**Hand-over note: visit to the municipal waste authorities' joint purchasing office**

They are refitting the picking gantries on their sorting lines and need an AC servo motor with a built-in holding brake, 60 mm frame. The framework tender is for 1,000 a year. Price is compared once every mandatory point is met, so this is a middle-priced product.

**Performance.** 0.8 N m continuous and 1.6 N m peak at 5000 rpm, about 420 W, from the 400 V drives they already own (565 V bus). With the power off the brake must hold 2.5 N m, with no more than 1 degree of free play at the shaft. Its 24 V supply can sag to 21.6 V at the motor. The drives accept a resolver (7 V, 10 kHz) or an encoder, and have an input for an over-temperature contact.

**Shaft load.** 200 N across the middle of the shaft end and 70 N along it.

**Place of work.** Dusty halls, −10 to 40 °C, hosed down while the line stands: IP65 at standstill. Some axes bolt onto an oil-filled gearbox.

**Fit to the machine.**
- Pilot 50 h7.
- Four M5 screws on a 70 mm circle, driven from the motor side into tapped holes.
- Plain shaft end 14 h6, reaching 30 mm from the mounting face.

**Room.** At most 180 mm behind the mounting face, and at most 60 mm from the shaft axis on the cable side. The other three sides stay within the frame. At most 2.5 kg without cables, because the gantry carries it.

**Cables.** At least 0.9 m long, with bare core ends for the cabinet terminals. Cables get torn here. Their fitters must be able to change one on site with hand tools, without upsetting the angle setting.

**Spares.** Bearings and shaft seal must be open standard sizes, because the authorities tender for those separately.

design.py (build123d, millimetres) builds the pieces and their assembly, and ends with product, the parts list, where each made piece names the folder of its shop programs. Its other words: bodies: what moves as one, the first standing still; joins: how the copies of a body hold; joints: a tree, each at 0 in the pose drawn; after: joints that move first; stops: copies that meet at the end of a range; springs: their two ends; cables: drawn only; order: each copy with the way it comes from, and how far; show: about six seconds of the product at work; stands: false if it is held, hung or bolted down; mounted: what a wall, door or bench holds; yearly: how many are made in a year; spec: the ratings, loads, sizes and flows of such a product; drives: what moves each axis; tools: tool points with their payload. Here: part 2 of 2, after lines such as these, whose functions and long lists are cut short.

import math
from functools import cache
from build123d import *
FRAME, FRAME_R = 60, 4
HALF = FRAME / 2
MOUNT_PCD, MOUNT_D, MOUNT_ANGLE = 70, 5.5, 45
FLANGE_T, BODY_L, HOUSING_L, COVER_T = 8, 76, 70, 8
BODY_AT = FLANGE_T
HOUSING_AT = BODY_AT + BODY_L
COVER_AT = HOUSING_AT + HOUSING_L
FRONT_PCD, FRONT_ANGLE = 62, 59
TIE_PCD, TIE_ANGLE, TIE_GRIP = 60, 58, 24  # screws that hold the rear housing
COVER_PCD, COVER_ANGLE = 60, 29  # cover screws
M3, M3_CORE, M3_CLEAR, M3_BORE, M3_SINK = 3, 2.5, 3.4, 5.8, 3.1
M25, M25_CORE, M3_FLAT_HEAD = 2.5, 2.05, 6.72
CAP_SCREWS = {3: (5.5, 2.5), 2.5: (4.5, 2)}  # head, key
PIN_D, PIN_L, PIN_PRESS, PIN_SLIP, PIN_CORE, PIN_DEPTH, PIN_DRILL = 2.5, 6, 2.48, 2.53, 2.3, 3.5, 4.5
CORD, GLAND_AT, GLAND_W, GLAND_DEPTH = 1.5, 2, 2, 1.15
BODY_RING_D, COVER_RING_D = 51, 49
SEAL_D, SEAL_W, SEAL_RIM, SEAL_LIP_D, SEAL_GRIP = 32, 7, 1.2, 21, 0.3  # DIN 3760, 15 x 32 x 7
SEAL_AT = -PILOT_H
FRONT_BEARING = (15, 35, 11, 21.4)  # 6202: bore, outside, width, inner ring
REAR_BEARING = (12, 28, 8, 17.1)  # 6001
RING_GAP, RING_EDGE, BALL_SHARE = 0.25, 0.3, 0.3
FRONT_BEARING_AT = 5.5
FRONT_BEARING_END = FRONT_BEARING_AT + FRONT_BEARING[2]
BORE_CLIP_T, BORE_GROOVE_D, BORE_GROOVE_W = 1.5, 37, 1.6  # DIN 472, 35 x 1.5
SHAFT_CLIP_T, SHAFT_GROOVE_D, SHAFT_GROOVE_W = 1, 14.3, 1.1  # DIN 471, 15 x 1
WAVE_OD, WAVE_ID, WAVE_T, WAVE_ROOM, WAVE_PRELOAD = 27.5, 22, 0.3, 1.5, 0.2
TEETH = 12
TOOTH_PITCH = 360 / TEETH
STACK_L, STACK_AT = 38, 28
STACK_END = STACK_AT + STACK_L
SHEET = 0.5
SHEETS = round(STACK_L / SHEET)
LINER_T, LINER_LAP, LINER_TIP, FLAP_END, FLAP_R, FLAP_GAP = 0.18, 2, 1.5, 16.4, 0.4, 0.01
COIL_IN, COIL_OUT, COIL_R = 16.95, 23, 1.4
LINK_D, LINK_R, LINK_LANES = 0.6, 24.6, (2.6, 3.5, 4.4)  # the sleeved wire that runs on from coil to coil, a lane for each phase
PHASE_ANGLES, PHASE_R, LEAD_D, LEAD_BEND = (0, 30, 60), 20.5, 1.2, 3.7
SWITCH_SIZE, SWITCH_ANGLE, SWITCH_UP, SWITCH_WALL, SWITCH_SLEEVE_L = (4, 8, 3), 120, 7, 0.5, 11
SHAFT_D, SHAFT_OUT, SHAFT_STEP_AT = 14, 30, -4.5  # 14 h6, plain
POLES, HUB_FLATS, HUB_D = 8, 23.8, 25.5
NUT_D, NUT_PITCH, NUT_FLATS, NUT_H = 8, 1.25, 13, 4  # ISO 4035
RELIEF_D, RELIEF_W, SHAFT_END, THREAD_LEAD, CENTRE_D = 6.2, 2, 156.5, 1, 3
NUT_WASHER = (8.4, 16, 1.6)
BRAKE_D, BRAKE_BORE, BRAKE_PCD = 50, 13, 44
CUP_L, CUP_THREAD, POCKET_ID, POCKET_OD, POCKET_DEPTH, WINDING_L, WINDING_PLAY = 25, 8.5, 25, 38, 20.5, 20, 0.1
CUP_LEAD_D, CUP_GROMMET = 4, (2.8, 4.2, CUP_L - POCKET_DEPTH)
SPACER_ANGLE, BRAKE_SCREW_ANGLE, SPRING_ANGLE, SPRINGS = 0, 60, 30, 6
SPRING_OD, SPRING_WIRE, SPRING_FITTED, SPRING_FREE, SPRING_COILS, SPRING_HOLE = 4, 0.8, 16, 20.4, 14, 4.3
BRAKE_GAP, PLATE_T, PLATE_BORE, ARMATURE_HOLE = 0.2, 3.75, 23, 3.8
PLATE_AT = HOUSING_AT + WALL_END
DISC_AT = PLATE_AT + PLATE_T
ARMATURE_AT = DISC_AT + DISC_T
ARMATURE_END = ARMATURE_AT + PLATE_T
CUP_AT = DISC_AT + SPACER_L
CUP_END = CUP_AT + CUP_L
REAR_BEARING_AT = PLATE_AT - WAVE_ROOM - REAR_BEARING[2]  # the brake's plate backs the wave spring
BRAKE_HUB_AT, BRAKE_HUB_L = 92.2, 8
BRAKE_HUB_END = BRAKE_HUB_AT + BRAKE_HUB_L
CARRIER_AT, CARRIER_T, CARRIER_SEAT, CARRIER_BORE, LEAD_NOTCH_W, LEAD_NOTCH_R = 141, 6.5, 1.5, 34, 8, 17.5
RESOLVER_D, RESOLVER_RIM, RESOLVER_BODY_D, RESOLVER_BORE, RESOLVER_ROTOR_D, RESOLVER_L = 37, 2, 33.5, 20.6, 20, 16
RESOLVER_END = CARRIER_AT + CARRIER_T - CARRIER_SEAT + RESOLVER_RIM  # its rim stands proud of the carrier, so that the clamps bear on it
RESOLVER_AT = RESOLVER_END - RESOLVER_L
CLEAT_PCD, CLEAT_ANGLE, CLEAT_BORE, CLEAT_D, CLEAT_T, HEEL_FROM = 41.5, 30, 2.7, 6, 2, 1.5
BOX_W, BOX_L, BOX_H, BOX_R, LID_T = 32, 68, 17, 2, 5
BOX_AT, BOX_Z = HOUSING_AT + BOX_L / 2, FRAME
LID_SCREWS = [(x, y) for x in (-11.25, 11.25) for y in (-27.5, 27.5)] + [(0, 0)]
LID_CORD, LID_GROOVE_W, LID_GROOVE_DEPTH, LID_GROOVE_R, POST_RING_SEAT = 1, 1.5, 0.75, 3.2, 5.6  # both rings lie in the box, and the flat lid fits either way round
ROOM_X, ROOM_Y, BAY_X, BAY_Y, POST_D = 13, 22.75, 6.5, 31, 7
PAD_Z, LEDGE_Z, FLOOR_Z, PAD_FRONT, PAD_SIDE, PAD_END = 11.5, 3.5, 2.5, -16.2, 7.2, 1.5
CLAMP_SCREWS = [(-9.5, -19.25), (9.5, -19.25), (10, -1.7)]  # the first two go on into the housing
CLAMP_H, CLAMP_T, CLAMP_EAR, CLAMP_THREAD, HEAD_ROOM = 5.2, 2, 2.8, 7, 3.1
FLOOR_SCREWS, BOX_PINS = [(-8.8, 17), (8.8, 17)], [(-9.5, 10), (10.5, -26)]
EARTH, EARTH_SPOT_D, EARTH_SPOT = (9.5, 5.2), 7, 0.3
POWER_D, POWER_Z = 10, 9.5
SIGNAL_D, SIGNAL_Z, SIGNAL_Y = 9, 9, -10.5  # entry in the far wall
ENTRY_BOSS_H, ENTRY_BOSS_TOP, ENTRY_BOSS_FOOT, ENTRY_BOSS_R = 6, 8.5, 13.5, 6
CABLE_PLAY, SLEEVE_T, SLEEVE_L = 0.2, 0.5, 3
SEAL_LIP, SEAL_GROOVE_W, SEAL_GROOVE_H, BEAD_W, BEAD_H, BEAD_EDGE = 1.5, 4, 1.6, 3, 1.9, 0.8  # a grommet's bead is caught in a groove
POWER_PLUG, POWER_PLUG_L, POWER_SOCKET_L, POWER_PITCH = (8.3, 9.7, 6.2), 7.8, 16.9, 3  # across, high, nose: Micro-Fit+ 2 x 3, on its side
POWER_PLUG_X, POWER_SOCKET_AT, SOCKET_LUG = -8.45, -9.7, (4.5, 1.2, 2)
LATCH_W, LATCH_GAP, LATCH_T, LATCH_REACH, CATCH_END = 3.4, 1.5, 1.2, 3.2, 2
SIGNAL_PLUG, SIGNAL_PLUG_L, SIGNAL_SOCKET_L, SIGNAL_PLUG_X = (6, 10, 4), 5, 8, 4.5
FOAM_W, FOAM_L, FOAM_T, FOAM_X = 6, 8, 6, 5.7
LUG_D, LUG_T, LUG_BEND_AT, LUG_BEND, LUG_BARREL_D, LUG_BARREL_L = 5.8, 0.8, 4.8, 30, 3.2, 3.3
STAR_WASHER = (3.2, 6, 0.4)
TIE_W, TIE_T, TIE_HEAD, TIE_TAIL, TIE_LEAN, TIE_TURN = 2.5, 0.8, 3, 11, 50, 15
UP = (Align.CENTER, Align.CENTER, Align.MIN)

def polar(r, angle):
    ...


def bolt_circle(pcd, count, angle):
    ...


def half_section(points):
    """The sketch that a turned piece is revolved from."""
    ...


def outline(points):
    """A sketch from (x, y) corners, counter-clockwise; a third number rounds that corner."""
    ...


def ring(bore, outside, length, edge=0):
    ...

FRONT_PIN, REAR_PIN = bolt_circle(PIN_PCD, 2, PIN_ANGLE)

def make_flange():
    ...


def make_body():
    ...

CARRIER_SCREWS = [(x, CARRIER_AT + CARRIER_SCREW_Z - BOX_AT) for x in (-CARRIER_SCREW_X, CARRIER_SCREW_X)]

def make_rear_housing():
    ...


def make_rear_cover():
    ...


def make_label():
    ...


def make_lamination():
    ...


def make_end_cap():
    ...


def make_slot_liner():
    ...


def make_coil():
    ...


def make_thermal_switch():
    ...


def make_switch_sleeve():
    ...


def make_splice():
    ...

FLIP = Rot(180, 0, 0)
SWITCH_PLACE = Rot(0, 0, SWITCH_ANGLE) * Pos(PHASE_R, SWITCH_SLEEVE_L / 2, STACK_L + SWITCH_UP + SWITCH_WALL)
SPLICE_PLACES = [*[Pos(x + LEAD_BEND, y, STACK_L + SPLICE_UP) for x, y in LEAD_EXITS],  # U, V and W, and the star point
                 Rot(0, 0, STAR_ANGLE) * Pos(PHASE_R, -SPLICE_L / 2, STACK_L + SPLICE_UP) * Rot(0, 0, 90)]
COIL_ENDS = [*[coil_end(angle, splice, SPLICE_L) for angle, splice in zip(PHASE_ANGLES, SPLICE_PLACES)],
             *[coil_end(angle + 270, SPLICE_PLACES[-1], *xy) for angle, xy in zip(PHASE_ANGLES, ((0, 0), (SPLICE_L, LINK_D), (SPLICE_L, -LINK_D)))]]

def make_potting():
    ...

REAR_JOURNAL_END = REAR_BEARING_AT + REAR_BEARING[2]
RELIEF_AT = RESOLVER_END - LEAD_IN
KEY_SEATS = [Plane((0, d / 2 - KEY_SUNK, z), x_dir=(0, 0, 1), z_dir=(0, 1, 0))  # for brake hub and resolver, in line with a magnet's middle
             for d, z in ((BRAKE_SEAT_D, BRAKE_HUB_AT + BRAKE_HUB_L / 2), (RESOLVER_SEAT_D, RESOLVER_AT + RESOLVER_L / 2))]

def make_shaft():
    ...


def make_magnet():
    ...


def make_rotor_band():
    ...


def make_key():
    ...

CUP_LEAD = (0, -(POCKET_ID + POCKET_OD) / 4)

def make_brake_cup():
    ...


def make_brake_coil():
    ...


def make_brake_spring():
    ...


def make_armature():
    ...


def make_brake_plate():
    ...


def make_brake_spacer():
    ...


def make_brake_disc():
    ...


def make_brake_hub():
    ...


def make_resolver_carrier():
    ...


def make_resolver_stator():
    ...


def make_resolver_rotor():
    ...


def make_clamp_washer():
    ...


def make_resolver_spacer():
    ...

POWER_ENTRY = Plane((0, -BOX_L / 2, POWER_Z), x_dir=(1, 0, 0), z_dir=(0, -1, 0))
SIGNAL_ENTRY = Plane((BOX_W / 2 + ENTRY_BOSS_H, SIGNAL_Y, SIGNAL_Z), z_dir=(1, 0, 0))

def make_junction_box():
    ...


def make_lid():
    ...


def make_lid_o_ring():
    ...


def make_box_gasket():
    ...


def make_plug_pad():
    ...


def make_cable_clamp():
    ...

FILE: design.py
def plug_nose(width, height, play):
    x, y = width / 2 - 1 + play, height / 2 - 1 + play
    return outline([(-x, -y), (x, -y), (x, y - 1.5), (x - 1.5, y), (-x, y)])


def make_plug(width, height, nose, length):
    with BuildPart() as plug:  # z from the mating face; the nose is keyed by one chamfered edge
        Box(width, height, length, align=(Align.CENTER, Align.CENTER, Align.MAX))
        extrude(plug_nose(width, height, 0), nose)
    return plug.part


def make_socket(width, height, nose, length):
    with BuildPart() as socket:
        Box(width, height, length, align=UP)
        extrude(plug_nose(width, height, 0.05), nose, mode=Mode.SUBTRACT)
    return socket.part


def make_power_plug():
    side, beside = POWER_PLUG[0] / 2, (Align.MIN, Align.CENTER, Align.MIN)
    with BuildPart() as plug:
        add(make_plug(*POWER_PLUG, POWER_PLUG_L))
        with Locations((side, 0, -POWER_PLUG_L / 2)):  # the latch: root, lever and hook
            Box(LATCH_GAP, LATCH_W, LATCH_T, align=beside)
        with Locations((side + LATCH_GAP, 0, -POWER_PLUG_L)):
            Box(LATCH_T, LATCH_W, POWER_PLUG_L + LATCH_REACH, align=beside)
        with Locations((side + LATCH_GAP / 2, 0, CATCH_END + 0.1)):
            Box(LATCH_GAP / 2, LATCH_W, LATCH_REACH - CATCH_END - 0.1, align=beside)
    return plug.part


def make_power_socket():
    width, height, _ = POWER_PLUG
    with BuildPart() as socket:
        add(make_socket(*POWER_PLUG, POWER_SOCKET_L))
        with BuildSketch(Plane.XZ):  # the ramp that the latch hooks behind
            Polygon((width / 2, 0), (width / 2 + LATCH_GAP - 0.2, CATCH_END), (width / 2, CATCH_END), align=None)
        extrude(amount=LATCH_W / 2, both=True)
        with Locations((-width / 2, height / 2, POWER_SOCKET_L)):
            Box(*SOCKET_LUG, align=(Align.MIN, Align.MIN, Align.MAX))
    return socket.part


LUG_BARREL = Pos(LUG_BEND_AT, 0) * Rot(0, -LUG_BEND, 0)
LUG_AXIS = LUG_BARREL_D / 2 + 0.1


def make_earth_lug():
    with BuildPart() as lug:  # its barrel is bent up toward the cable
        Cylinder(LUG_D / 2, LUG_T, align=UP)
        Box(LUG_BEND_AT, LUG_BARREL_D / 2, LUG_T, align=(Align.MIN, Align.CENTER, Align.MIN))
        with Locations(LUG_BARREL * Pos(0, 0, LUG_AXIS) * Rot(0, 90, 0)):
            Cylinder(LUG_BARREL_D / 2, LUG_BARREL_L, align=UP)
        with Locations(LUG_BARREL):
            Box(LUG_BARREL_L, LUG_BARREL_D / 2, LUG_T, align=(Align.MIN, Align.CENTER, Align.MIN))
        Hole(STAR_WASHER[0] / 2)
    return lug.part


def make_grommet(cable):
    bore, sleeve, bead, near = cable / 2, cable / 2 + SLEEVE_T, cable / 2 + BEAD_H, -SEAL_LIP - (SEAL_GROOVE_W - BEAD_W) / 2
    with BuildPart() as grommet:  # z points out of the wall; the sleeve eases the cable's bend
        revolve(half_section([(bore, near - BEAD_W), (bead, near - BEAD_W, BEAD_EDGE), (bead, near, BEAD_EDGE), (sleeve, near), (sleeve, SLEEVE_L), (bore, SLEEVE_L)]), Axis.Z)
    return grommet.part


def make_cable_tie():
    outside = POWER_D / 2 + SLEEVE_T + TIE_T
    with BuildPart() as tie:
        add(ring(POWER_D + 2 * SLEEVE_T, 2 * outside, TIE_W))
        with Locations((0, outside - TIE_T / 2, 0)):
            Box(TIE_HEAD, TIE_HEAD - TIE_T, TIE_W, align=(Align.CENTER, Align.MIN, Align.MIN))
            with Locations(Location((0, TIE_T, 0), (0, 0, 180 - TIE_LEAN))):
                Box(TIE_TAIL, TIE_T, TIE_W, align=(Align.MIN, Align.CENTER, Align.MIN))
    return tie.part


# ---------------------------------------------------------------- Standard parts

def make_screw(d, length):
    head, key = CAP_SCREWS[d]
    with BuildPart() as screw:
        revolve(half_section([(0, -length), (d / 2, -length, 0.12 * d), (d / 2, 0), (head / 2, 0), (head / 2, d, 0.1 * d), (0, d)]), Axis.Z)
        with BuildSketch(Plane.XY.offset(d)):
            RegularPolygon(key / 2, 6, major_radius=False)
        extrude(amount=-0.55 * d, mode=Mode.SUBTRACT)
    return screw.part


def make_flat_screw(length):
    with BuildPart() as screw:
        revolve(half_section([(0, -length), (M3 / 2, -length, 0.3), (M3 / 2, (M3 - M3_FLAT_HEAD) / 2), (M3_FLAT_HEAD / 2, 0), (0, 0)]), Axis.Z)
        with BuildSketch():
            RegularPolygon(1, 6, major_radius=False)
        extrude(amount=-1.3, mode=Mode.SUBTRACT)
    return screw.part


def make_pin():
    with BuildPart() as pin:
        Cylinder(PIN_D / 2, PIN_L, align=UP)
        chamfer(pin.edges().filter_by(GeomType.CIRCLE), 0.2)
    return pin.part


def make_nut():
    with BuildPart() as nut:
        with BuildSketch():
            RegularPolygon(NUT_FLATS / 2, 6, major_radius=False)
        extrude(amount=NUT_H)
        revolve(half_section([(0, 0), (NUT_FLATS / 2 + 1.5, 0, 1.5), (NUT_FLATS / 2 + 1.5, NUT_H, 1.5), (0, NUT_H)]), Axis.Z, mode=Mode.INTERSECT)
        Hole(NUT_D / 2)
    return nut.part


def make_inner_ring(bore, outside, width, race):
    with BuildPart() as inner:
        revolve(half_section([(bore / 2, 0, RING_EDGE), (race / 2, 0), (race / 2, width), (bore / 2, width, RING_EDGE)]), Axis.Z)
        with Locations((0, 0, width / 2)):  # raceway
            Torus((bore + outside) / 4, BALL_SHARE * (outside - bore) / 2 + 0.05, mode=Mode.SUBTRACT)
    return inner.part


def make_outer_ring(bore, outside, width, race):
    with BuildPart() as outer:
        revolve(half_section([(race / 2 + RING_GAP, 0), (outside / 2, 0, RING_EDGE), (outside / 2, width, RING_EDGE), (race / 2 + RING_GAP, width)]), Axis.Z)
        with Locations((0, 0, width / 2)):  # balls, cage and seals are drawn as one with the outer ring
            Torus((bore + outside) / 4, BALL_SHARE * (outside - bore) / 2)
    return outer.part


def make_circlip(groove, width, lug, thickness):
    """width and lug are positive on a shaft, negative in a bore."""
    with BuildPart() as clip:
        with BuildSketch():
            Circle(groove / 2 + max(width, 0))
            Circle(groove / 2 + min(width, 0), mode=Mode.SUBTRACT)
            eyes = [(side * (abs(lug) / 2 + 1), groove / 2 + lug / 2 + math.copysign(0.2, lug)) for side in (-1, 1)]
            with Locations(*eyes):
                Circle(abs(lug) / 2)
                Circle(0.8, mode=Mode.SUBTRACT)
            Rectangle(2.2, groove, align=(Align.CENTER, Align.MIN), mode=Mode.SUBTRACT)
        extrude(amount=thickness)
    return clip.part


def make_wave_spring():
    rise = (WAVE_ROOM + WAVE_PRELOAD - WAVE_T) / 2
    rims = [Edge.make_spline([Vector(*polar(d / 2, a), rise * (1 + math.cos(math.radians(3 * a)))) for a in range(0, 360, 10)], periodic=True)
            for d in (WAVE_ID, WAVE_OD)]
    with BuildPart() as spring:  # free, it is 2 higher than its room; drawn nearly as fitted
        add(Solid.extrude(Face.make_surface_from_curves(*rims), (0, 0, WAVE_T)))
    return spring.part


def make_o_ring(bore, cord=CORD):
    with BuildPart() as o_ring:
        Torus((bore + cord) / 2, cord / 2)
    return o_ring.part


def make_seal_case():
    rim, lip = SEAL_D / 2, SEAL_LIP_D / 2
    with BuildPart() as case:
        revolve(half_section([(rim - SEAL_RIM, 0), (rim, 0, RING_EDGE), (rim, SEAL_W, RING_EDGE), (lip, SEAL_W), (lip, SEAL_W - 1), (rim - SEAL_RIM, SEAL_W - 1)]), Axis.Z)
    return case.part


def make_seal_lip():
    case, lip, shaft = SEAL_D / 2 - SEAL_RIM, SEAL_LIP_D / 2, FRONT_BEARING[0] / 2
    with BuildPart() as rubber:  # the lip points outward, to keep a gearbox's oil out of the motor
        revolve(half_section([(shaft + 1, 0.5), (lip, 0.5, RING_EDGE), (lip, 2.5), (lip - 1, 3.5), (lip - 0.5, SEAL_W - 1.6), (case - 0.4, SEAL_W - 1.6), (case - 0.4, 1), (case, 1),
                              (case, SEAL_W - 1), (lip, SEAL_W - 1), (lip, SEAL_W - 0.3), (shaft + 1, SEAL_W - 0.3), (shaft + 0.6, 3.5), (shaft - SEAL_GRIP / 2, 1.8)]), Axis.Z)
    return rubber.part


# ---------------------------------------------------------------- Places

MOTOR = Plane((0, 0, HALF), x_dir=(-1, 0, 0), z_dir=(0, 1, 0)).location
BOX = Location((0, BOX_AT, BOX_Z))
FORWARD, BACKWARD = Rot(90, 0, 0), Rot(-90, 0, 0)
CLAMP_TOP = PAD_Z + CLAMP_T


def at(z, xy=(0, 0)):
    return MOTOR * Pos(*xy, z)


def on_tooth(k, z):
    return at(STACK_AT + z) * Rot(0, 0, k * TOOTH_PITCH)


def in_box(xy, z):
    return BOX * Pos(*xy, z)


POWER_PLUG_Z, SIGNAL_PLUG_Z = FLOOR_Z + POWER_PLUG[1] / 2, FLOOR_Z + SIGNAL_PLUG[1] / 2
POWER_MATE = in_box((POWER_PLUG_X, POWER_SOCKET_AT + POWER_SOCKET_L), POWER_PLUG_Z) * FORWARD
SIGNAL_MATE = in_box((SIGNAL_PLUG_X, ROOM_Y - SIGNAL_SOCKET_L), SIGNAL_PLUG_Z) * BACKWARD
LUG_PLACE = in_box(EARTH, STAR_WASHER[2] - EARTH_SPOT) * Rot(0, 0, 90)


if __name__ == "__main__":
    lamination, end_cap, liner, coil, magnet = make_lamination(), make_end_cap(), make_slot_liner(), make_coil(), make_magnet()
    pin, body_ring, spring, spacer, key = make_pin(), make_o_ring(BODY_RING_D), make_brake_spring(), make_brake_spacer(), make_key()
    screw = {length: make_screw(M3, length) for length in (6, 8, 10, 12, 18, 20, 30, 45)}
    cleat, cleat_screw, flat_screw, splice = make_clamp_washer(), make_screw(M25, 8), make_flat_screw(8), make_splice()
    gland = GLAND_AT + GLAND_W / 2
    assembly = Compound(children=[
        at(0) * make_flange(),  # Flange-1
        at(BODY_AT) * make_body(),  # Body-1
        at(HOUSING_AT) * make_rear_housing(),  # Rear housing-1
        at(COVER_AT) * make_rear_cover(),  # Rear cover-1
        Pos(0, BODY_AT + BODY_L / 2, FRAME) * make_label(),  # Label-1
        *[at(z, xy) * pin for z, xy in ((BODY_AT + PIN_DEPTH - PIN_L, FRONT_PIN), (HOUSING_AT - PIN_DEPTH, REAR_PIN))],  # Pin
        *[Pos(x, BOX_AT + y, FRAME - PIN_DEPTH) * pin for x, y in BOX_PINS],  # Pin
        *[at(z) * body_ring for z in (BODY_AT + gland, HOUSING_AT - gland)],  # Body O-ring
        at(COVER_AT - gland) * make_o_ring(COVER_RING_D),  # Cover O-ring-1
        *[at(M3_SINK, xy) * FLIP * screw[12] for xy in bolt_circle(FRONT_PCD, 4, FRONT_ANGLE)],  # Front screw
        *[at(HOUSING_AT + TIE_GRIP, xy) * screw[30] for xy in bolt_circle(TIE_PCD, 4, TIE_ANGLE)],  # Housing screw
        *[at(COVER_AT + COVER_T - M3_SINK, xy) * screw[10] for xy in bolt_circle(COVER_PCD, 4, COVER_ANGLE)],  # Cover screw
        at(SEAL_AT) * make_seal_case(),  # Shaft seal case-1
        at(SEAL_AT) * make_seal_lip(),  # Shaft seal lip-1

        *[on_tooth(k, i * SHEET) * lamination for k in range(TEETH) for i in range(SHEETS)],  # Lamination
        *[place * end_cap for k in range(TEETH) for place in (on_tooth(k, 0) * FLIP, on_tooth(k, STACK_L))],  # End cap
        *[place * liner for k in range(TEETH) for place in (on_tooth(k, -LINER_LAP), on_tooth(k, STACK_L + LINER_LAP) * FLIP)],  # Slot liner
        *[on_tooth(k, 0) * coil for k in range(TEETH)],  # Stator coil
        at(STACK_AT) * SWITCH_PLACE * make_thermal_switch(),  # Thermal switch-1
        at(STACK_AT) * SWITCH_PLACE * make_switch_sleeve(),  # Switch sleeve-1
        *[at(STACK_AT) * place * splice for place in SPLICE_PLACES],  # Splice
        at(STACK_AT) * make_potting(),  # Potting-1

        at(0) * make_shaft(),  # Shaft-1
        *[at(STACK_AT) * Rot(0, 0, 360 * k / POLES) * Pos(HUB_FLATS / 2, 0) * magnet for k in range(POLES)],  # Magnet
        at(STACK_AT) * make_rotor_band(),  # Rotor band-1
        at(FRONT_BEARING_AT) * make_inner_ring(*FRONT_BEARING),  # Front bearing inner-1
        at(FRONT_BEARING_AT) * make_outer_ring(*FRONT_BEARING),  # Front bearing outer-1
        at(REAR_BEARING_AT) * make_inner_ring(*REAR_BEARING),  # Rear bearing inner-1
        at(REAR_BEARING_AT) * make_outer_ring(*REAR_BEARING),  # Rear bearing outer-1
        at(FRONT_BEARING_END) * make_circlip(BORE_GROOVE_D, -3, -4.4, BORE_CLIP_T),  # Bore circlip-1
        at(FRONT_BEARING_AT - SHAFT_CLIP_T) * make_circlip(SHAFT_GROOVE_D, 1.8, 3.2, SHAFT_CLIP_T),  # Shaft circlip-1
        at(REAR_JOURNAL_END - WAVE_PRELOAD / 2) * make_wave_spring(),  # Wave spring-1

        at(CUP_END) * FLIP * make_brake_cup(),  # Brake cup-1
        at(CUP_AT + POCKET_DEPTH) * FLIP * make_brake_coil(),  # Brake coil-1
        at(CUP_END) * FLIP * Pos(*CUP_LEAD) * ring(*CUP_GROMMET),  # Brake lead grommet-1
        *[at(ARMATURE_END, xy) * spring for xy in bolt_circle(BRAKE_PCD, SPRINGS, SPRING_ANGLE)],  # Brake spring
        *[at(DISC_AT, xy) * spacer for xy in bolt_circle(BRAKE_PCD, 3, SPACER_ANGLE)],  # Brake spacer
        at(ARMATURE_AT) * make_armature(),  # Armature-1
        at(DISC_AT) * make_brake_disc(),  # Brake disc-1
        at(PLATE_AT) * make_brake_plate(),  # Brake plate-1
        *[at(PLATE_AT, xy) * FLIP * screw[20] for xy in bolt_circle(BRAKE_PCD, 3, SPACER_ANGLE)],  # Plate screw
        *[at(CUP_END, xy) * screw[45] for xy in bolt_circle(BRAKE_PCD, 3, BRAKE_SCREW_ANGLE)],  # Brake screw
        *[at(0) * seat.location * key for seat in KEY_SEATS],  # Key
        at(BRAKE_HUB_AT) * Rot(0, 0, 90) * make_brake_hub(),  # Brake hub-1

        at(CARRIER_AT) * make_resolver_carrier(),  # Resolver carrier-1
        *[in_box(xy, -M3_SINK) * screw[8] for xy in CARRIER_SCREWS],  # Carrier screw
        at(BRAKE_HUB_END) * make_resolver_spacer(),  # Resolver spacer-1
        at(RESOLVER_AT) * Rot(0, 0, 90) * make_resolver_rotor(),  # Resolver rotor-1
        at(RESOLVER_AT) * make_resolver_stator(),  # Resolver stator-1
        *[at(RESOLVER_END) * place * cleat for place in PolarLocations(CLEAT_PCD / 2, 3, CLEAT_ANGLE)],  # Clamp washer
        *[at(RESOLVER_END + CLEAT_T, xy) * cleat_screw for xy in bolt_circle(CLEAT_PCD, 3, CLEAT_ANGLE)],  # Resolver screw
        at(RESOLVER_END) * ring(*NUT_WASHER),  # Shaft washer-1
        at(RESOLVER_END + NUT_WASHER[2]) * make_nut(),  # Shaft nut-1

        in_box((0, 0), 0) * make_box_gasket(),  # Box gasket-1
        in_box((0, 0), 0) * make_junction_box(),  # Junction box-1
        *[in_box(xy, FLOOR_Z) * flat_screw for xy in FLOOR_SCREWS],  # Box screw
        BOX * POWER_ENTRY.location * make_grommet(POWER_D),  # Power cable grommet-1
        BOX * SIGNAL_ENTRY.location * make_grommet(SIGNAL_D),  # Feedback cable grommet-1
        in_box((0, 0), PAD_Z) * make_cable_clamp(),  # Cable clamp-1
        *[in_box(xy, CLAMP_TOP) * screw[18] for xy in CLAMP_SCREWS[:2]],  # Long clamp screw
        in_box(CLAMP_SCREWS[2], CLAMP_TOP) * screw[8],  # Clamp screw-1
        in_box(EARTH, -EARTH_SPOT) * ring(*STAR_WASHER),  # Toothed washer-1
        LUG_PLACE * make_earth_lug(),  # Earth lug-1
        LUG_PLACE * Pos(0, 0, LUG_T) * screw[6],  # Earth screw-1
        POWER_MATE * make_power_plug(),  # Power plug-1
        POWER_MATE * make_power_socket(),  # Power socket-1
        SIGNAL_MATE * make_plug(*SIGNAL_PLUG, SIGNAL_PLUG_L),  # Feedback plug-1
        SIGNAL_MATE * make_socket(*SIGNAL_PLUG, SIGNAL_SOCKET_L),  # Feedback socket-1
        in_box((0, 0), BOX_H) * make_lid(),  # Lid-1
        in_box((0, 0), BOX_H - LID_GROOVE_DEPTH / 2) * make_lid_o_ring(),  # Lid O-ring-1
        in_box((0, 0), BOX_H - LID_GROOVE_DEPTH / 2) * make_o_ring(M3, LID_CORD),  # Post O-ring-1
        in_box((FOAM_X, ROOM_Y - FOAM_L / 2), (FLOOR_Z + SIGNAL_PLUG[1] + BOX_H - FOAM_T) / 2) * make_plug_pad(),  # Plug pad-1
        *[in_box(xy, BOX_H + LID_T - M3_SINK) * screw[8] for xy in LID_SCREWS],  # Lid screw
        BOX * POWER_ENTRY.location * Pos(0, 0, SLEEVE_L - TIE_W) * Rot(0, 0, TIE_TURN) * make_cable_tie(),  # Cable tie-1
    ])


# ---------------------------------------------------------------- Wiring

X, Y, Z = Vector(1, 0, 0), Vector(0, 1, 0), Vector(0, 0, 1)


def motor_point(r, angle, z):
    return at(z, polar(r, angle)).position


def box_point(x, y, z):
    return in_box((x, y), z).position


def arcs(start, heading, *points):
    """A way of arcs and straights, each tangent to the last: (point, direction) pairs."""
    way = [(start, heading.normalized())]
    for point in points:
        chord, last = (point - way[-1][0]).normalized(), way[-1][1]
        way.append((point, chord * 2 * last.dot(chord) - last))
    return way


def shift(start, end):
    """The two points after start that move a wire sideways in an S."""
    return (start + end) / 2, end


def u_turn(start, end):
    """The two points after start that turn a wire back, toward the front."""
    return (start + end) / 2 + Y * (end - start).length / 2, end


def riser(start, heading, end, r):
    """The three points after start that turn a wire square off its heading, and into the way toward the rear at end."""
    across = Vector(end.X - start.X, 0, end.Z - start.Z).normalized()
    return start + (heading + across) * r, end - (Y + across) * r, end


def laid(*points):
    """A cable that lies in a smooth curve through these points."""
    p = [Vector(point) for point in points]
    return [(p[k], ((p[k] - p[k - 1]).normalized() + (p[k + 1] - p[k]).normalized()).normalized()) for k in range(1, len(p) - 1)]


def cable(d, colour, way):
    return {"d": d, "finish": f"{colour} plastic", "through": [["frame", [round(v, 2) for v in p], [round(v, 3) for v in heading]] for p, heading in way]}


def tangent(angle):
    """The way that angles rise round the shaft."""
    return (motor_point(1, angle + 90, 0) - motor_point(0, 0, 0)).normalized()


def coil_link(first, last, lane):
    """The winding wire, from the back of one coil round to the back of another."""
    z, start, lead = STACK_END + lane, 8, 18
    outward = lambda angle: tangent(angle - 90)
    steps = max(1, round((last - first - 2 * lead) / 20))
    run = [first + lead + (last - first - 2 * lead) * k / steps for k in range(steps + 1)] if last - first > 2 * lead else [(first + last) / 2]
    r = LINK_R if len(run) > 1 else LINK_R - 0.7
    foot = COIL_OUT / math.cos(math.radians(start))
    return [(motor_point(foot, first + start, z), (outward(first) + tangent(first) * 1.7).normalized()),
            *[(motor_point(r, angle, z), tangent(angle)) for angle in run],
            (motor_point(foot, last - start, z), (tangent(last) * 1.7 - outward(last)).normalized())]


UPPER_LANE, LOWER_LANE, RISE_FROM, RISE_TO = -1.5, -3, -34.5, -23.5  # heights of the leads, from the box's underside, and where they leave the passage
POWER_WAYS = {"U": (-1, -1), "V": (-1, 0), "W": (1, -1), "brake +": (1, 0), "brake -": (-1, 1)}  # column and row

POWER_PINS = {name: (POWER_PLUG_X + column * POWER_PITCH / 2, POWER_PLUG_Z + row * POWER_PITCH) for name, (column, row) in POWER_WAYS.items()}
POWER_LANES = {"U": (-3, 1.5), "V": (-1.5, 1.5), "W": (0.5, 0.5), "brake +": (2, 0.5), "brake -": (-3.5, 1)}  # x in the channel, and the straight before the socket
SIGNAL_PINS = {name: SIGNAL_PLUG_Z + dz for name, dz in (("reference", -3), ("sine", -1), ("cosine", 1), ("thermal", 3))}
COLOURS = {"U": "black", "V": "brown", "W": "grey", "earth": "green", "brake +": "red", "brake -": "blue",
           "reference": "white", "sine": "blue", "cosine": "yellow", "thermal": "orange"}
# Each power core runs the length of the box and turns back, so that the plug can be lifted out: (x, z) in the jacket, beside the post, and at the turn.
POWER_CORES = {"U": ((1.6, 12.5), (4.5, 15.2), (0.8, 15.6)), "V": ((-0.5, 12.6), (-4.5, 15.7), (-1.2, 15.9)), "W": ((-0.8, 10.6), (4.6, 13), (1, 13.6)),
               "brake +": ((0.1, 8.2), (-4.7, 13.8), (-0.7, 14.1)), "brake -": ((-2.1, 11.8), (-6.8, 15.4), (-2.9, 16.2)), "earth": ((3, 11), (6.3, 14.2), (11.7, 16))}
CORE_D = {"U": 2, "V": 2, "W": 2, "earth": 2, "brake +": 1.5, "brake -": 1.5}
PAIR_D, THIN_D = 1.3, 0.9
JACKET_END, SIGNAL_JACKET_END = PAD_FRONT + 2.5, PAD_SIDE - 2.2
POWER_PLUG_END, SIGNAL_PLUG_AT = POWER_SOCKET_AT + POWER_SOCKET_L + POWER_PLUG_L, ROOM_Y - SIGNAL_SOCKET_L - SIGNAL_PLUG_L


def on_stator(place):
    return (at(STACK_AT) * place).position


def to_channel(start, heading, lane):
    """From the potting's well through the passage, and up into the channel."""
    out = start + (heading + Y) * LEAD_BEND
    wall = Vector(out.X, BOX_AT + RISE_FROM, out.Z)
    return [start, heading, out, wall, *shift(wall, box_point(lane, RISE_TO, UPPER_LANE))]


def into_power_socket(name, heading, height, bend):
    """From a lane of the channel, up through the front window and into the socket."""
    (x, z), (lane, ahead) = POWER_PINS[name], POWER_LANES[name]
    y = POWER_SOCKET_AT - ahead
    foot = box_point(lane, y - bend, height) - heading * bend
    return foot, *riser(foot, heading, box_point(x, y, z), bend), box_point(x, POWER_SOCKET_AT, z)


def phase_lead(phase, splice):
    way = to_channel(on_stator(splice), X, POWER_LANES[phase][0])
    return cable(LEAD_D, COLOURS[phase], arcs(*way, *into_power_socket(phase, Y, UPPER_LANE, LEAD_BEND)))


def into_feedback_socket(x, pin):
    """From the end of the channel, up and back into the socket."""
    turn = box_point(x, ROOM_Y, UPPER_LANE)
    return turn, *u_turn(turn, box_point(pin[0], ROOM_Y, pin[1]))


def thermal_lead(across, lane):
    case, mouth = (on_stator(SWITCH_PLACE * Pos(across, y, SWITCH_SIZE[2] / 2)) for y in (-SWITCH_SIZE[1], SWITCH_WALL - SWITCH_SLEEVE_L))
    _, heading, *points = to_channel(mouth, -tangent(SWITCH_ANGLE), lane)
    return cable(LEAD_D, COLOURS["thermal"], arcs(case, heading, mouth, *points, *into_feedback_socket(lane, (SIGNAL_PLUG_X + across, SIGNAL_PINS["thermal"]))))


def brake_lead(pole, x):
    bend, hole = 3, -CUP_LEAD[1] + HALF - BOX_Z
    start, y = box_point(x, CUP_AT + POCKET_DEPTH - BOX_AT, hole), CUP_END + 1.3 - BOX_AT
    top, (foot, *rest) = box_point(x, y - bend, LOWER_LANE), into_power_socket(pole, -Y, LOWER_LANE, bend)
    return cable(THIN_D, COLOURS[pole], arcs(start, Y, box_point(x, y - bend, hole), box_point(x, y, hole + bend), box_point(x, y, LOWER_LANE - bend), top, *shift(top, foot), *rest))


def resolver_pair(name, x):
    y, bend = RESOLVER_AT + 4 - BOX_AT, 4
    start = box_point(x, y, math.sqrt(RESOLVER_BODY_D ** 2 / 4 - x * x) + HALF - BOX_Z)
    return cable(PAIR_D, COLOURS[name], arcs(start, Z, box_point(x, y, UPPER_LANE - bend), box_point(x, y + bend, UPPER_LANE), *into_feedback_socket(x, (SIGNAL_PLUG_X, SIGNAL_PINS[name]))))


def power_core(name):
    """The earth core has the most slack, so that it is the last to be strained."""
    start, post, turn = (box_point(x, y, z) for (x, z), y in zip(POWER_CORES[name], (JACKET_END, 0, POWER_PLUG_END)))
    if name == "earth":
        mouth = (LUG_PLACE * LUG_BARREL * Pos(LUG_BARREL_L, 0, LUG_AXIS)).position
        back = [*u_turn(turn, mouth + (Y + Z * math.tan(math.radians(LUG_BEND / 2))) * (turn.Y - mouth.Y)), mouth]
    else:
        x, z = POWER_PINS[name]
        back = u_turn(turn, box_point(x, POWER_PLUG_END, z))
    return cable(CORE_D[name], COLOURS[name], arcs(start, Y, *shift(start, post), *shift(post, turn), *back))


def signal_pair(name):
    """Back toward the side wall, round the post, and into the plug."""
    z, bend = SIGNAL_PINS[name], 4
    low = SIGNAL_Z - 1.2 + (z - SIGNAL_PLUG_Z) * PAIR_D / 2
    centre = Vector(SIGNAL_JACKET_END, SIGNAL_Y + bend)
    r = centre.length - bend
    meet, beside = centre.normalized() * r, box_point(r, 0, low)
    return cable(PAIR_D, COLOURS[name], arcs(box_point(SIGNAL_JACKET_END, SIGNAL_Y, low), -X, box_point(centre.X - bend, centre.Y, low), box_point(meet.X, meet.Y, low),
                                             beside, *shift(beside, box_point(SIGNAL_PLUG_X, SIGNAL_PLUG_AT, z))))


POWER_LOOP = [(7, 62, 72), (28, 47, 72), (55, 37, 69), (79, 23, 62), (95, 2, 54), (102, -23, 44), (94, -54, 32), (72, -82, 23), (36, -108, 17), (-4, -127, 15),
              (-42, -138, 14), (-73, -138, 10), (-102, -132, 6), (-132, -121, 5), (-158, -106, 5), (-180, -87, 5), (-199, -58, 5), (-211, -21, 5), (-212, 16, 5),
              (-202, 53, 5), (-182, 86, 5), (-148, 121, 5), (-104, 150, 5), (-58, 172, 5), (-19, 187, 5), (70, 226, 5), (130, 251, 5), (158, 243, 5), (164, 234, 5)]
SIGNAL_LOOP = [(44, 103, 66), (66, 92, 62), (94, 78, 56), (120, 61, 49), (139, 37, 39), (145, 3, 29), (130, -38, 17), (102, -74, 8), (60, -104, 4.5),
               (20, -120, 4.5), (-19, -128, 4.5), (-54, -128, 4.5), (-86, -122, 4.5), (-113, -112, 4.5), (-137, -98, 4.5), (-157, -81, 4.5), (-174, -56, 4.5), (-185, -24, 4.5),
               (-187, 11, 4.5), (-179, 48, 4.5), (-160, 83, 4.5), (-133, 112, 4.5), (-99, 135, 4.5), (-63, 153, 4.5), (-28, 168, 4.5), (60, 208, 4.5), (115, 234, 4.5),
               (142, 237, 4.5), (152, 233, 4.5)]
power_exit, signal_exit = box_point(0, -BOX_L / 2 - SLEEVE_L, POWER_Z), box_point(BOX_W / 2 + ENTRY_BOSS_H + SLEEVE_L, SIGNAL_Y, SIGNAL_Z)
power_way = [(box_point(0, JACKET_END, POWER_Z), -Y), (power_exit, -Y), *laid(power_exit, *POWER_LOOP)]
signal_way = [(box_point(SIGNAL_JACKET_END, SIGNAL_Y, SIGNAL_Z), X), (signal_exit, X), *laid(signal_exit, *SIGNAL_LOOP)]
POWER_TAILS = {"earth": (159, 227, 21), "U": (172, 222, 3), "V": (180, 226, 6), "W": (166, 221, 2), "brake +": (176, 223, 1), "brake -": (163, 223, 1)}
SIGNAL_TAILS = {"reference": (186, 237, 9), "sine": (205, 214, 5), "cosine": (178, 214, 1), "thermal": (184, 214, 1)}

# Supply rails, all from the external drive, which also holds the fuses, the stop circuit and the brake's suppressor:
#   565 V bus, switched as three phases, 1 A rated, 2 A peak: power cable, 3 x 16 AWG -> power plug -> leads U, V, W -> a splice and four coils each -> star splice
#   24 V DC, 0.4 A, off in a stop: power cable, 2 x 20 AWG -> power plug -> brake coil
#   protective earth: power cable, 16 AWG -> ring lug on its own screw -> toothed washer -> bare spot face of the rear housing -> bare joint faces -> body, flange, cover, box and lid
#   7 V, 10 kHz, 50 mA reference, and the sine and cosine returns: feedback cable, three pairs -> feedback plug -> resolver
#   24 V, 10 mA temperature input: feedback cable, fourth pair -> feedback plug -> double-insulated leads -> thermal switch in its sleeve
# Each twisted pair, with its shield, is drawn as one cable
cables = [
    cable(POWER_D, "#3a3a44", power_way),
    cable(SIGNAL_D, "#3a3a44", signal_way),
    *[power_core(name) for name in POWER_CORES],
    *[signal_pair(name) for name in SIGNAL_PINS],
    *[cable(CORE_D[name], COLOURS[name], arcs(*power_way[-1], Vector(tip))) for name, tip in POWER_TAILS.items()],
    *[cable(PAIR_D, COLOURS[name], arcs(*signal_way[-1], Vector(tip))) for name, tip in SIGNAL_TAILS.items()],
    *[phase_lead(phase, splice) for phase, splice in zip("UVW", SPLICE_PLACES)],
    *[cable(LINK_D, "#b87333", [((at(STACK_AT) * wire) @ t, (at(STACK_AT) * wire) % t) for t in (0, 0.5, 1)]) for wire in COIL_ENDS],
    *[cable(LINK_D, "#b87333", coil_link(angle + 90 * k, angle + 90 * (k + 1), lane)) for angle, lane in zip(PHASE_ANGLES, LINK_LANES) for k in range(3)],
    thermal_lead(-0.7, 2.4), thermal_lead(0.7, 3.8),
    brake_lead("brake +", 0.5), brake_lead("brake -", -0.5),
    resolver_pair("reference", -0.6), resolver_pair("sine", -2), resolver_pair("cosine", -3.4),
]


# ---------------------------------------------------------------- Product

def copies(name, count):
    return [f"{name}-{k + 1}" for k in range(count)]


def made(folder, material, finish, **more):
    return {"folder": folder, "material": material, "finish": finish, **more}


def bought(name, material, finish, grams, **more):
    return {"bought": name, "material": material, "finish": finish, "grams": grams, **more}


def cap_screw(length, d=M3):
    return {"bought": f"ISO4762 M{d}x{length}", "finish": "stainless steel"}


def put(what, way=None, travel=None, **more):
    return {"put": [what] if isinstance(what, str) else what, **({"from": list(way), "travel": travel} if way else {}), **more}


def sheet(k, i):
    return f"Lamination-{k * SHEETS + i % SHEETS + 1}"


FRONT, REAR, TOP, BELOW = (0, -1, 0), (0, 1, 0), (0, 0, 1), (0, 0, -1)
BLACK, ALUMINIUM, SOFT_STEEL = "#23222a anodised", "aluminium 6061-T6", "mild steel S235"
RESOLVER = "frameless resolver size 15, 37 x 9.5 x 16, 7 V 10 kHz, one speed"
SHAFT_SEAL = "radial shaft seal 15 x 32 x 7, FKM in a steel case"
POWER_PAIR = "keyed and latched 6-way crimp plug and socket, 3 mm pitch, 600 V 9 A, contacts for 16 to 24 AWG"
SIGNAL_PAIR = "keyed 8-way crimp plug and socket, 2 mm pitch, 250 V 2 A"
tooth_caps = lambda k: [f"End cap-{2 * k + 1}", f"End cap-{2 * k + 2}"]
tooth_liners = lambda k: [f"Slot liner-{2 * k + 1}", f"Slot liner-{2 * k + 2}"]
rounded_way = lambda v: [round(c, 4) for c in v]


def segment_steps(k):
    return {"group": f"segment {k + 1}", "steps": [
        put(sheet(k, 0)), *[put(sheet(k, i), REAR, 2) for i in range(1, SHEETS)],
        put(tooth_caps(k)[0], FRONT, 5), put(tooth_caps(k)[1], REAR, 5),
        *[put(name, rounded_way(tangent(k * TOOTH_PITCH) * side), 8) for name, side in zip(tooth_liners(k), (1, -1))],
        put(f"Stator coil-{k + 1}", in_place="wound")]}


def phase_segments(phase):
    """The four teeth of a phase are wound in a row with one wire, and go into the ring together."""
    return [f"@segment {k + 1}" for k in range(phase, TEETH, 3)]


product = {
    "name": "AC servo motor with brake, 60 mm frame",
    "yearly": 1000,
    "pieces": {
        "Flange": made("flange", ALUMINIUM, BLACK),
        "Body": made("body", "aluminium 6063-T6", "#654860 anodised"),
        "Rear housing": made("rear_housing", ALUMINIUM, BLACK),
        "Rear cover": made("rear_cover", ALUMINIUM, BLACK),
        "Label": made("label", "PET", "white plastic"),
        "Lamination": made("lamination", "electrical steel M400-50A", "grey steel"),  # the strip's varnish insulates the sheets from each other, and bonds them
        "End cap": made("end_cap", "PPS-GF40", "#d5d8b4 plastic"),
        "Slot liner": made("slot_liner", "aramid paper", "#efe6c8 plastic"),
        "Shaft": made("shaft", "stainless steel 420", "stainless steel",
                      threads=[{"male": True, "d": NUT_D, "pitch": NUT_PITCH, "from": [0, 0, RELIEF_AT + RELIEF_W], "to": [0, 0, SHAFT_END]}]),
        "Brake cup": made("brake_cup", SOFT_STEEL, "zinc steel"),
        "Brake spring": made("brake_spring", "spring steel", "steel"),
        "Brake spacer": made("brake_spacer", "stainless steel 303", "stainless steel"),
        "Armature": made("armature", SOFT_STEEL, "blackened steel"),
        "Brake disc": made("brake_disc", "bakelite", "#5a4a3a plastic"),
        "Brake plate": made("brake_plate", SOFT_STEEL, "blackened steel"),
        "Brake hub": made("brake_hub", "steel C45", "blackened steel"),
        "Resolver carrier": made("resolver_carrier", ALUMINIUM, "aluminium"),
        "Resolver spacer": made("resolver_spacer", "stainless steel 303", "stainless steel"),
        "Junction box": made("junction_box", ALUMINIUM, BLACK),
        "Lid": made("lid", ALUMINIUM, BLACK),
        "Box gasket": made("box_gasket", "rubber NBR", "black rubber"),
        "Plug pad": made("plug_pad", "foam", "dark grey foam"),
        "Cable clamp": made("cable_clamp", ALUMINIUM, "aluminium"),
        # A phase has 9.3 ohm cold. At 0.8 N m and 5000 rpm copper loses 40 W, iron 15, seal and bearings 10 and the brake 7: 126 C at 1.2 K/W in air of 40 C.
        "Stator coil": bought("enamelled copper winding wire 0.335, class H, inverter duty, 112 turns", "copper", "copper", 9.4),  # fills 78% of its room; drawn solid
        "Splice": bought("insulation-piercing crimp splice for winding wire, in a 600 V class H sleeve", "brass", "#e8e2d0 plastic", 0.1),
        "Potting": bought("heat-conducting epoxy potting resin, class H", "epoxy", "#4a3a2c plastic", 30),
        "Thermal switch": bought("bimetal thermal switch 150 C +/-5 K, normally closed, 250 V 2 A, class H leads", "steel", "steel", 0.5),
        "Switch sleeve": bought("two-layer aramid and polyester insulating cap, class H, wall 0.5, reinforced insulation tested at 4 kV", "PET", "#efe6c8 plastic", 0.1),
        "Magnet": bought("sintered NdFeB loaf magnet N38UH 9 x 3 x 38", "NdFeB", "nickel", 6.3),
        "Rotor band": bought("glass-fibre banding tape 0.2, epoxy-impregnated", "glass fibre", "#c9b877 plastic", 1.3),
        "Front bearing inner": {"bought": "BEARING 6202"},  # both bearings are sealed and greased for life
        "Front bearing outer": {"bought": "BEARING 6202"},
        "Rear bearing inner": {"bought": "BEARING 6001"},
        "Rear bearing outer": {"bought": "BEARING 6001"},
        "Bore circlip": bought("circlip DIN 472 35 x 1.5", "spring steel", "blackened steel", 3.5, flexible=True),
        "Shaft circlip": bought("circlip DIN 471 15 x 1", "spring steel", "blackened steel", 0.7, flexible=True),
        "Wave spring": bought("wave spring washer 27.5 x 22 x 0.3 for bearing preload, 3.5 free, 50 N at 1.5", "spring steel", "blackened steel", 0.5, flexible=True),
        "Shaft seal case": bought(SHAFT_SEAL, "steel", "#2f8f80 paint", 8),
        "Shaft seal lip": bought(SHAFT_SEAL, "rubber FKM", "#3b2a26 rubber", 2),
        "Body O-ring": {"bought": f"ORING {BODY_RING_D}x{CORD}"},
        "Cover O-ring": {"bought": f"ORING {COVER_RING_D}x{CORD}"},
        "Lid O-ring": bought("O-ring 50 x 1, laid in the groove of the box's rim", "rubber NBR", "black rubber", 0.15),
        "Post O-ring": {"bought": f"ORING {M3}x{LID_CORD}"},
        "Brake coil": bought("potted brake winding 24 V 9.6 W, 1680 turns of 0.25, 38 x 25 x 20, leads from its end face", "copper", "copper", 76),
        "Brake lead grommet": bought("silicone sleeve grommet 2.8 x 4.2", "silicone", "black rubber", 0.06),
        "Key": bought("parallel key DIN 6885 A 3 x 3 x 6", "steel", "steel", 0.4),
        "Resolver stator": bought(RESOLVER, "steel", "steel", 50),
        "Resolver rotor": bought(RESOLVER, "steel", "steel", 22),
        "Clamp washer": bought("synchro clamp with heel, 6 x 2, for M2.5", "stainless steel", "stainless steel", 0.4),
        "Shaft washer": {"bought": f"ISO7089 M{NUT_D}"},
        "Shaft nut": {"bought": f"ISO4035 M{NUT_D}"},
        "Pin": {"bought": f"ISO2338 {PIN_D}x{PIN_L}"},
        "Front screw": cap_screw(12), "Housing screw": cap_screw(30), "Cover screw": cap_screw(10), "Plate screw": cap_screw(20),
        "Brake screw": cap_screw(45), "Carrier screw": cap_screw(8), "Resolver screw": cap_screw(8, M25),
        "Box screw": {"bought": "ISO10642 M3x8", "finish": "stainless steel"},
        "Long clamp screw": cap_screw(18), "Clamp screw": cap_screw(8), "Earth screw": cap_screw(6), "Lid screw": cap_screw(8),
        "Power cable grommet": bought("beaded sleeve grommet for 10 mm cable", "rubber NBR", "black rubber", 0.3),
        "Feedback cable grommet": bought("beaded sleeve grommet for 9 mm cable", "rubber NBR", "black rubber", 0.3),
        "Earth lug": bought("crimp ring terminal M3, 16 AWG", "copper", "tin", 0.4),
        "Toothed washer": bought("toothed lock washer DIN 6798 M3", "steel", "zinc steel", 0.06),
        "Power plug": bought(POWER_PAIR, "PA6", "white plastic", 1.5),
        "Power socket": bought(POWER_PAIR, "PA6", "white plastic", 2),
        "Feedback plug": bought(SIGNAL_PAIR, "PA6", "white plastic", 0.6),
        "Feedback socket": bought(SIGNAL_PAIR, "PA6", "white plastic", 0.7),
        "Cable tie": bought("cable tie 2.5 wide", "PA6", "black plastic", 0.2, flexible=True),
    },
    "bodies": {  # the disc turns with the rotor, and also floats 0.1 along its spline when the brake opens
        "frame": ["Flange-1"],
        "rotor": ["Shaft-1", *copies("Magnet", POLES), "Rotor band-1", "Front bearing inner-1", "Rear bearing inner-1", "Shaft circlip-1", *copies("Key", 2), "Brake hub-1",
                  "Brake disc-1", "Resolver spacer-1", "Resolver rotor-1", "Shaft washer-1", "Shaft nut-1"],
        "armature": ["Armature-1"],
    },
    "joins": [  # the shaft nut and every screw but the earth screw are set with thread-locker, which is not listed
        *[[sheet(k, i), sheet(k, i + 1), "glue"] for k in range(TEETH) for i in range(SHEETS - 1)],
        *[[sheet(k, -1), "Potting-1", "glue"] for k in range(TEETH)],  # the ring of twelve stacks is also shrunk into the body
        *[[f"Stator coil-{k + 1}", name, "tie"] for k in range(TEETH) for name in tooth_caps(k) + tooth_liners(k)],
        *[["Potting-1", name, "glue"] for name in ("Body-1", "Switch sleeve-1", *copies("Splice", 4), *copies("Stator coil", TEETH), *copies("End cap", 2 * TEETH))],
        ["Thermal switch-1", "Switch sleeve-1", "glue"],  # the resin runs into the sleeve
        *[[name, "Shaft-1", "glue"] for name in copies("Magnet", POLES)],
        *[["Rotor band-1", name, "glue"] for name in copies("Magnet", POLES)],  # the tape's epoxy cures on the magnets
        ["Front bearing inner-1", "Shaft-1", "press"], ["Rear bearing inner-1", "Shaft-1", "press"],
        ["Bore circlip-1", "Flange-1", "snap"], ["Shaft circlip-1", "Shaft-1", "snap"],
        ["Shaft seal case-1", "Flange-1", "press"],
        ["Pin-1", "Body-1", "press"], ["Pin-2", "Body-1", "press"], ["Pin-3", "Rear housing-1", "press"], ["Pin-4", "Rear housing-1", "press"],
        ["Brake coil-1", "Brake cup-1", "glue"], ["Plug pad-1", "Feedback socket-1", "glue"],
        ["Power cable grommet-1", "Junction box-1", "press"], ["Feedback cable grommet-1", "Junction box-1", "press"],
        ["Cable tie-1", "Power cable grommet-1", "tie"], ["Brake lead grommet-1", "Brake cup-1", "press"], ["Label-1", "Body-1", "glue"],
    ],
    "joints": [
        {"name": "shaft", "type": "hinge", "on": "frame", "moves": "rotor", "at": [0, FRONT_BEARING_AT + FRONT_BEARING[2] / 2, HALF], "axis": FRONT, "after": {"brake": BRAKE_GAP}},
        {"name": "brake", "type": "slide", "on": "frame", "moves": "armature", "at": [0, ARMATURE_AT, HALF], "axis": REAR, "range": [0, BRAKE_GAP]},
    ],
    "stops": [{"joint": "brake", "at": 0, "between": ["Armature-1", "Brake disc-1"]}, {"joint": "brake", "at": BRAKE_GAP, "between": ["Armature-1", "Brake cup-1"]}],
    "springs": [{"copy": f"Brake spring-{k + 1}", "from": ["frame", rounded_way(at(ARMATURE_END + SPRING_FITTED, xy).position)], "to": ["armature", rounded_way(at(ARMATURE_END, xy).position)]}
                for k, xy in enumerate(bolt_circle(BRAKE_PCD, SPRINGS, SPRING_ANGLE))],
    "drives": [
        {"joint": "shaft", "by": ["Stator coil-1", "Magnet-1"], "rated": 0.8, "peak": 1.6, "speed": 30000, "brake": True},  # 5000 rpm; all twelve coils drive all eight magnets, and one of each is named
    ],
    "tools": [{"on": "Shaft-1", "at": [0, -SHAFT_OUT / 2, HALF], "payload_kg": 20}],  # the rated radial load of 200 N, given as a mass
    "cables": cables,
    "order": [
        *[segment_steps(k) for k in range(TEETH)],
        {"group": "stator", "steps": [put(phase_segments(0)), put(phase_segments(1), REAR, 55), put(phase_segments(2), REAR, 55),  # on the potting mandrel
                                      *[put(name, REAR, 10) for name in copies("Splice", 4)]]},
        {"group": "sleeved switch", "steps": [put("Thermal switch-1"), put("Switch sleeve-1", rounded_way(tangent(SWITCH_ANGLE)), 12)]},
        {"group": "front end", "steps": [
            put("Flange-1"), put(["Front bearing outer-1", "Front bearing inner-1"], REAR, 20), put("Bore circlip-1", REAR, 8), put("Body O-ring-1", REAR, 15)]},
        {"group": "rotor", "steps": [
            put("Shaft-1"), *[put(f"Magnet-{k + 1}", rounded_way(tangent(360 * k / POLES - 90)), 6) for k in range(POLES)], put("Rotor band-1", in_place="wound"),
            put(["Rear bearing inner-1", "Rear bearing outer-1"], REAR, 80), put("Key-1", TOP, 5), put("@front end", FRONT, 55), put("Shaft circlip-1", FRONT, 40)]},
        {"group": "brake", "steps": [  # a splined gauge centres the disc while the screws are drawn down
            put("Brake cup-1"), put("Brake lead grommet-1", REAR, 6), put("Brake coil-1", FRONT, 22), put(copies("Brake spring", SPRINGS), FRONT, 18), put("Armature-1", FRONT, 6),
            put(copies("Brake spacer", 3), FRONT, 10), put("Brake disc-1", FRONT, 8), put("Brake plate-1", FRONT, 6), put(copies("Plate screw", 3), FRONT, 22)]},
        {"group": "rear end", "steps": [put("Rear housing-1"), put("Body O-ring-2", FRONT, 8), put(["Pin-3", "Pin-4"], TOP, 8)]},
        {"group": "power connector", "steps": [put(["Power socket-1", "Power plug-1"])]},
        {"group": "feedback connector", "steps": [put(["Feedback socket-1", "Feedback plug-1"])]},
        put("Body-1"), put("@stator", FRONT, 72), put("@sleeved switch", REAR, 20), put("Potting-1", in_place="poured"),  # the body is warmed to 150 C for the stator
        put("Pin-1", FRONT, 8), put("Pin-2", REAR, 8),
        put("@rotor", FRONT, 150), put(copies("Front screw", 4), FRONT, 15),
        put("@rear end", REAR, 80), put(copies("Housing screw", 4), REAR, 80),
        put("Wave spring-1", REAR, 70), put("Brake hub-1", REAR, 68),
        put("@brake", REAR, 70), put(copies("Brake screw", 3), REAR, 75),  # the shaft is rocked until the splines meet
        put("Resolver spacer-1", REAR, 60), put("Key-2", TOP, 30), put("Resolver carrier-1", REAR, 20), put(copies("Carrier screw", 2), TOP, 14),
        put(["Resolver rotor-1", "Resolver stator-1"], REAR, 30), put("Shaft washer-1", REAR, 12), put("Shaft nut-1", REAR, 12),  # 5 N m
        put(copies("Clamp washer", 3), REAR, 10),
        put("Box gasket-1", TOP, 6), put("Junction box-1", TOP, 6), put(copies("Box screw", 2), TOP, 25),  # both sockets are on their leads, and pass the windows
        put("Power cable grommet-1", FRONT, 8), put("Feedback cable grommet-1", (1, 0, 0), 8),  # folded into their grooves; the cables follow, and take their plugs above the box
        put("Toothed washer-1", TOP, 20), put("Earth lug-1", TOP, 20), put("Earth screw-1", TOP, 25),
        put("@power connector", TOP, 18), put("@feedback connector", TOP, 18), put("Plug pad-1", TOP, 8),
        put("Cable clamp-1", TOP, 8), put([*copies("Long clamp screw", 2), "Clamp screw-1"], TOP, 25),
        # Zero: with the brake released, 1 A from U to V and W draws a magnet under a tooth; the resolver's stator is turned until its sine is nil, and clamped.
        put(copies("Resolver screw", 3), REAR, 14),
        {"group": "cover", "steps": [put("Rear cover-1"), put("Cover O-ring-1", FRONT, 8)]},  # the ring is greased
        put("@cover", REAR, 10), put(copies("Cover screw", 4), REAR, 14),
        put(["Lid O-ring-1", "Post O-ring-1"], TOP, 5), put("Lid-1", TOP, 8), put(copies("Lid screw", 5), TOP, 12), put("Cable tie-1", in_place="tied"),
        put(["Shaft seal case-1", "Shaft seal lip-1"], FRONT, 38), put("Label-1", TOP, 3),
    ],
    "show": [{"move": {"brake": BRAKE_GAP}, "seconds": 0.4}, {"move": {"shaft": 1080}, "seconds": 2.4}, {"move": {"shaft": 270}, "seconds": 1.6},
             {"move": {"shaft": 720}, "seconds": 1.2}, {"move": {"brake": 0}, "seconds": 0.4}],
    "stands": False,
    "mounted": ["Flange-1"],
    "spec": {
        "grams": 2200, "size": [FRAME, SHAFT_OUT + COVER_AT + COVER_T, BOX_Z + BOX_H + LID_T], "volts": 400, "watts": 420, "ip": 65,
        "mates": [["Flange-1", f"PCD {MOUNT_PCD}"]],
        "loads": [{"on": "Shaft-1", "newtons": 200, "way": [0, 0, -1], "at": [0, -SHAFT_OUT / 2, HALF]},
                  {"on": "Shaft-1", "newtons": 70, "way": REAR, "at": [0, -SHAFT_OUT, HALF]}, {"joint": "shaft", "newton_metres": 2.5}],
    },
}
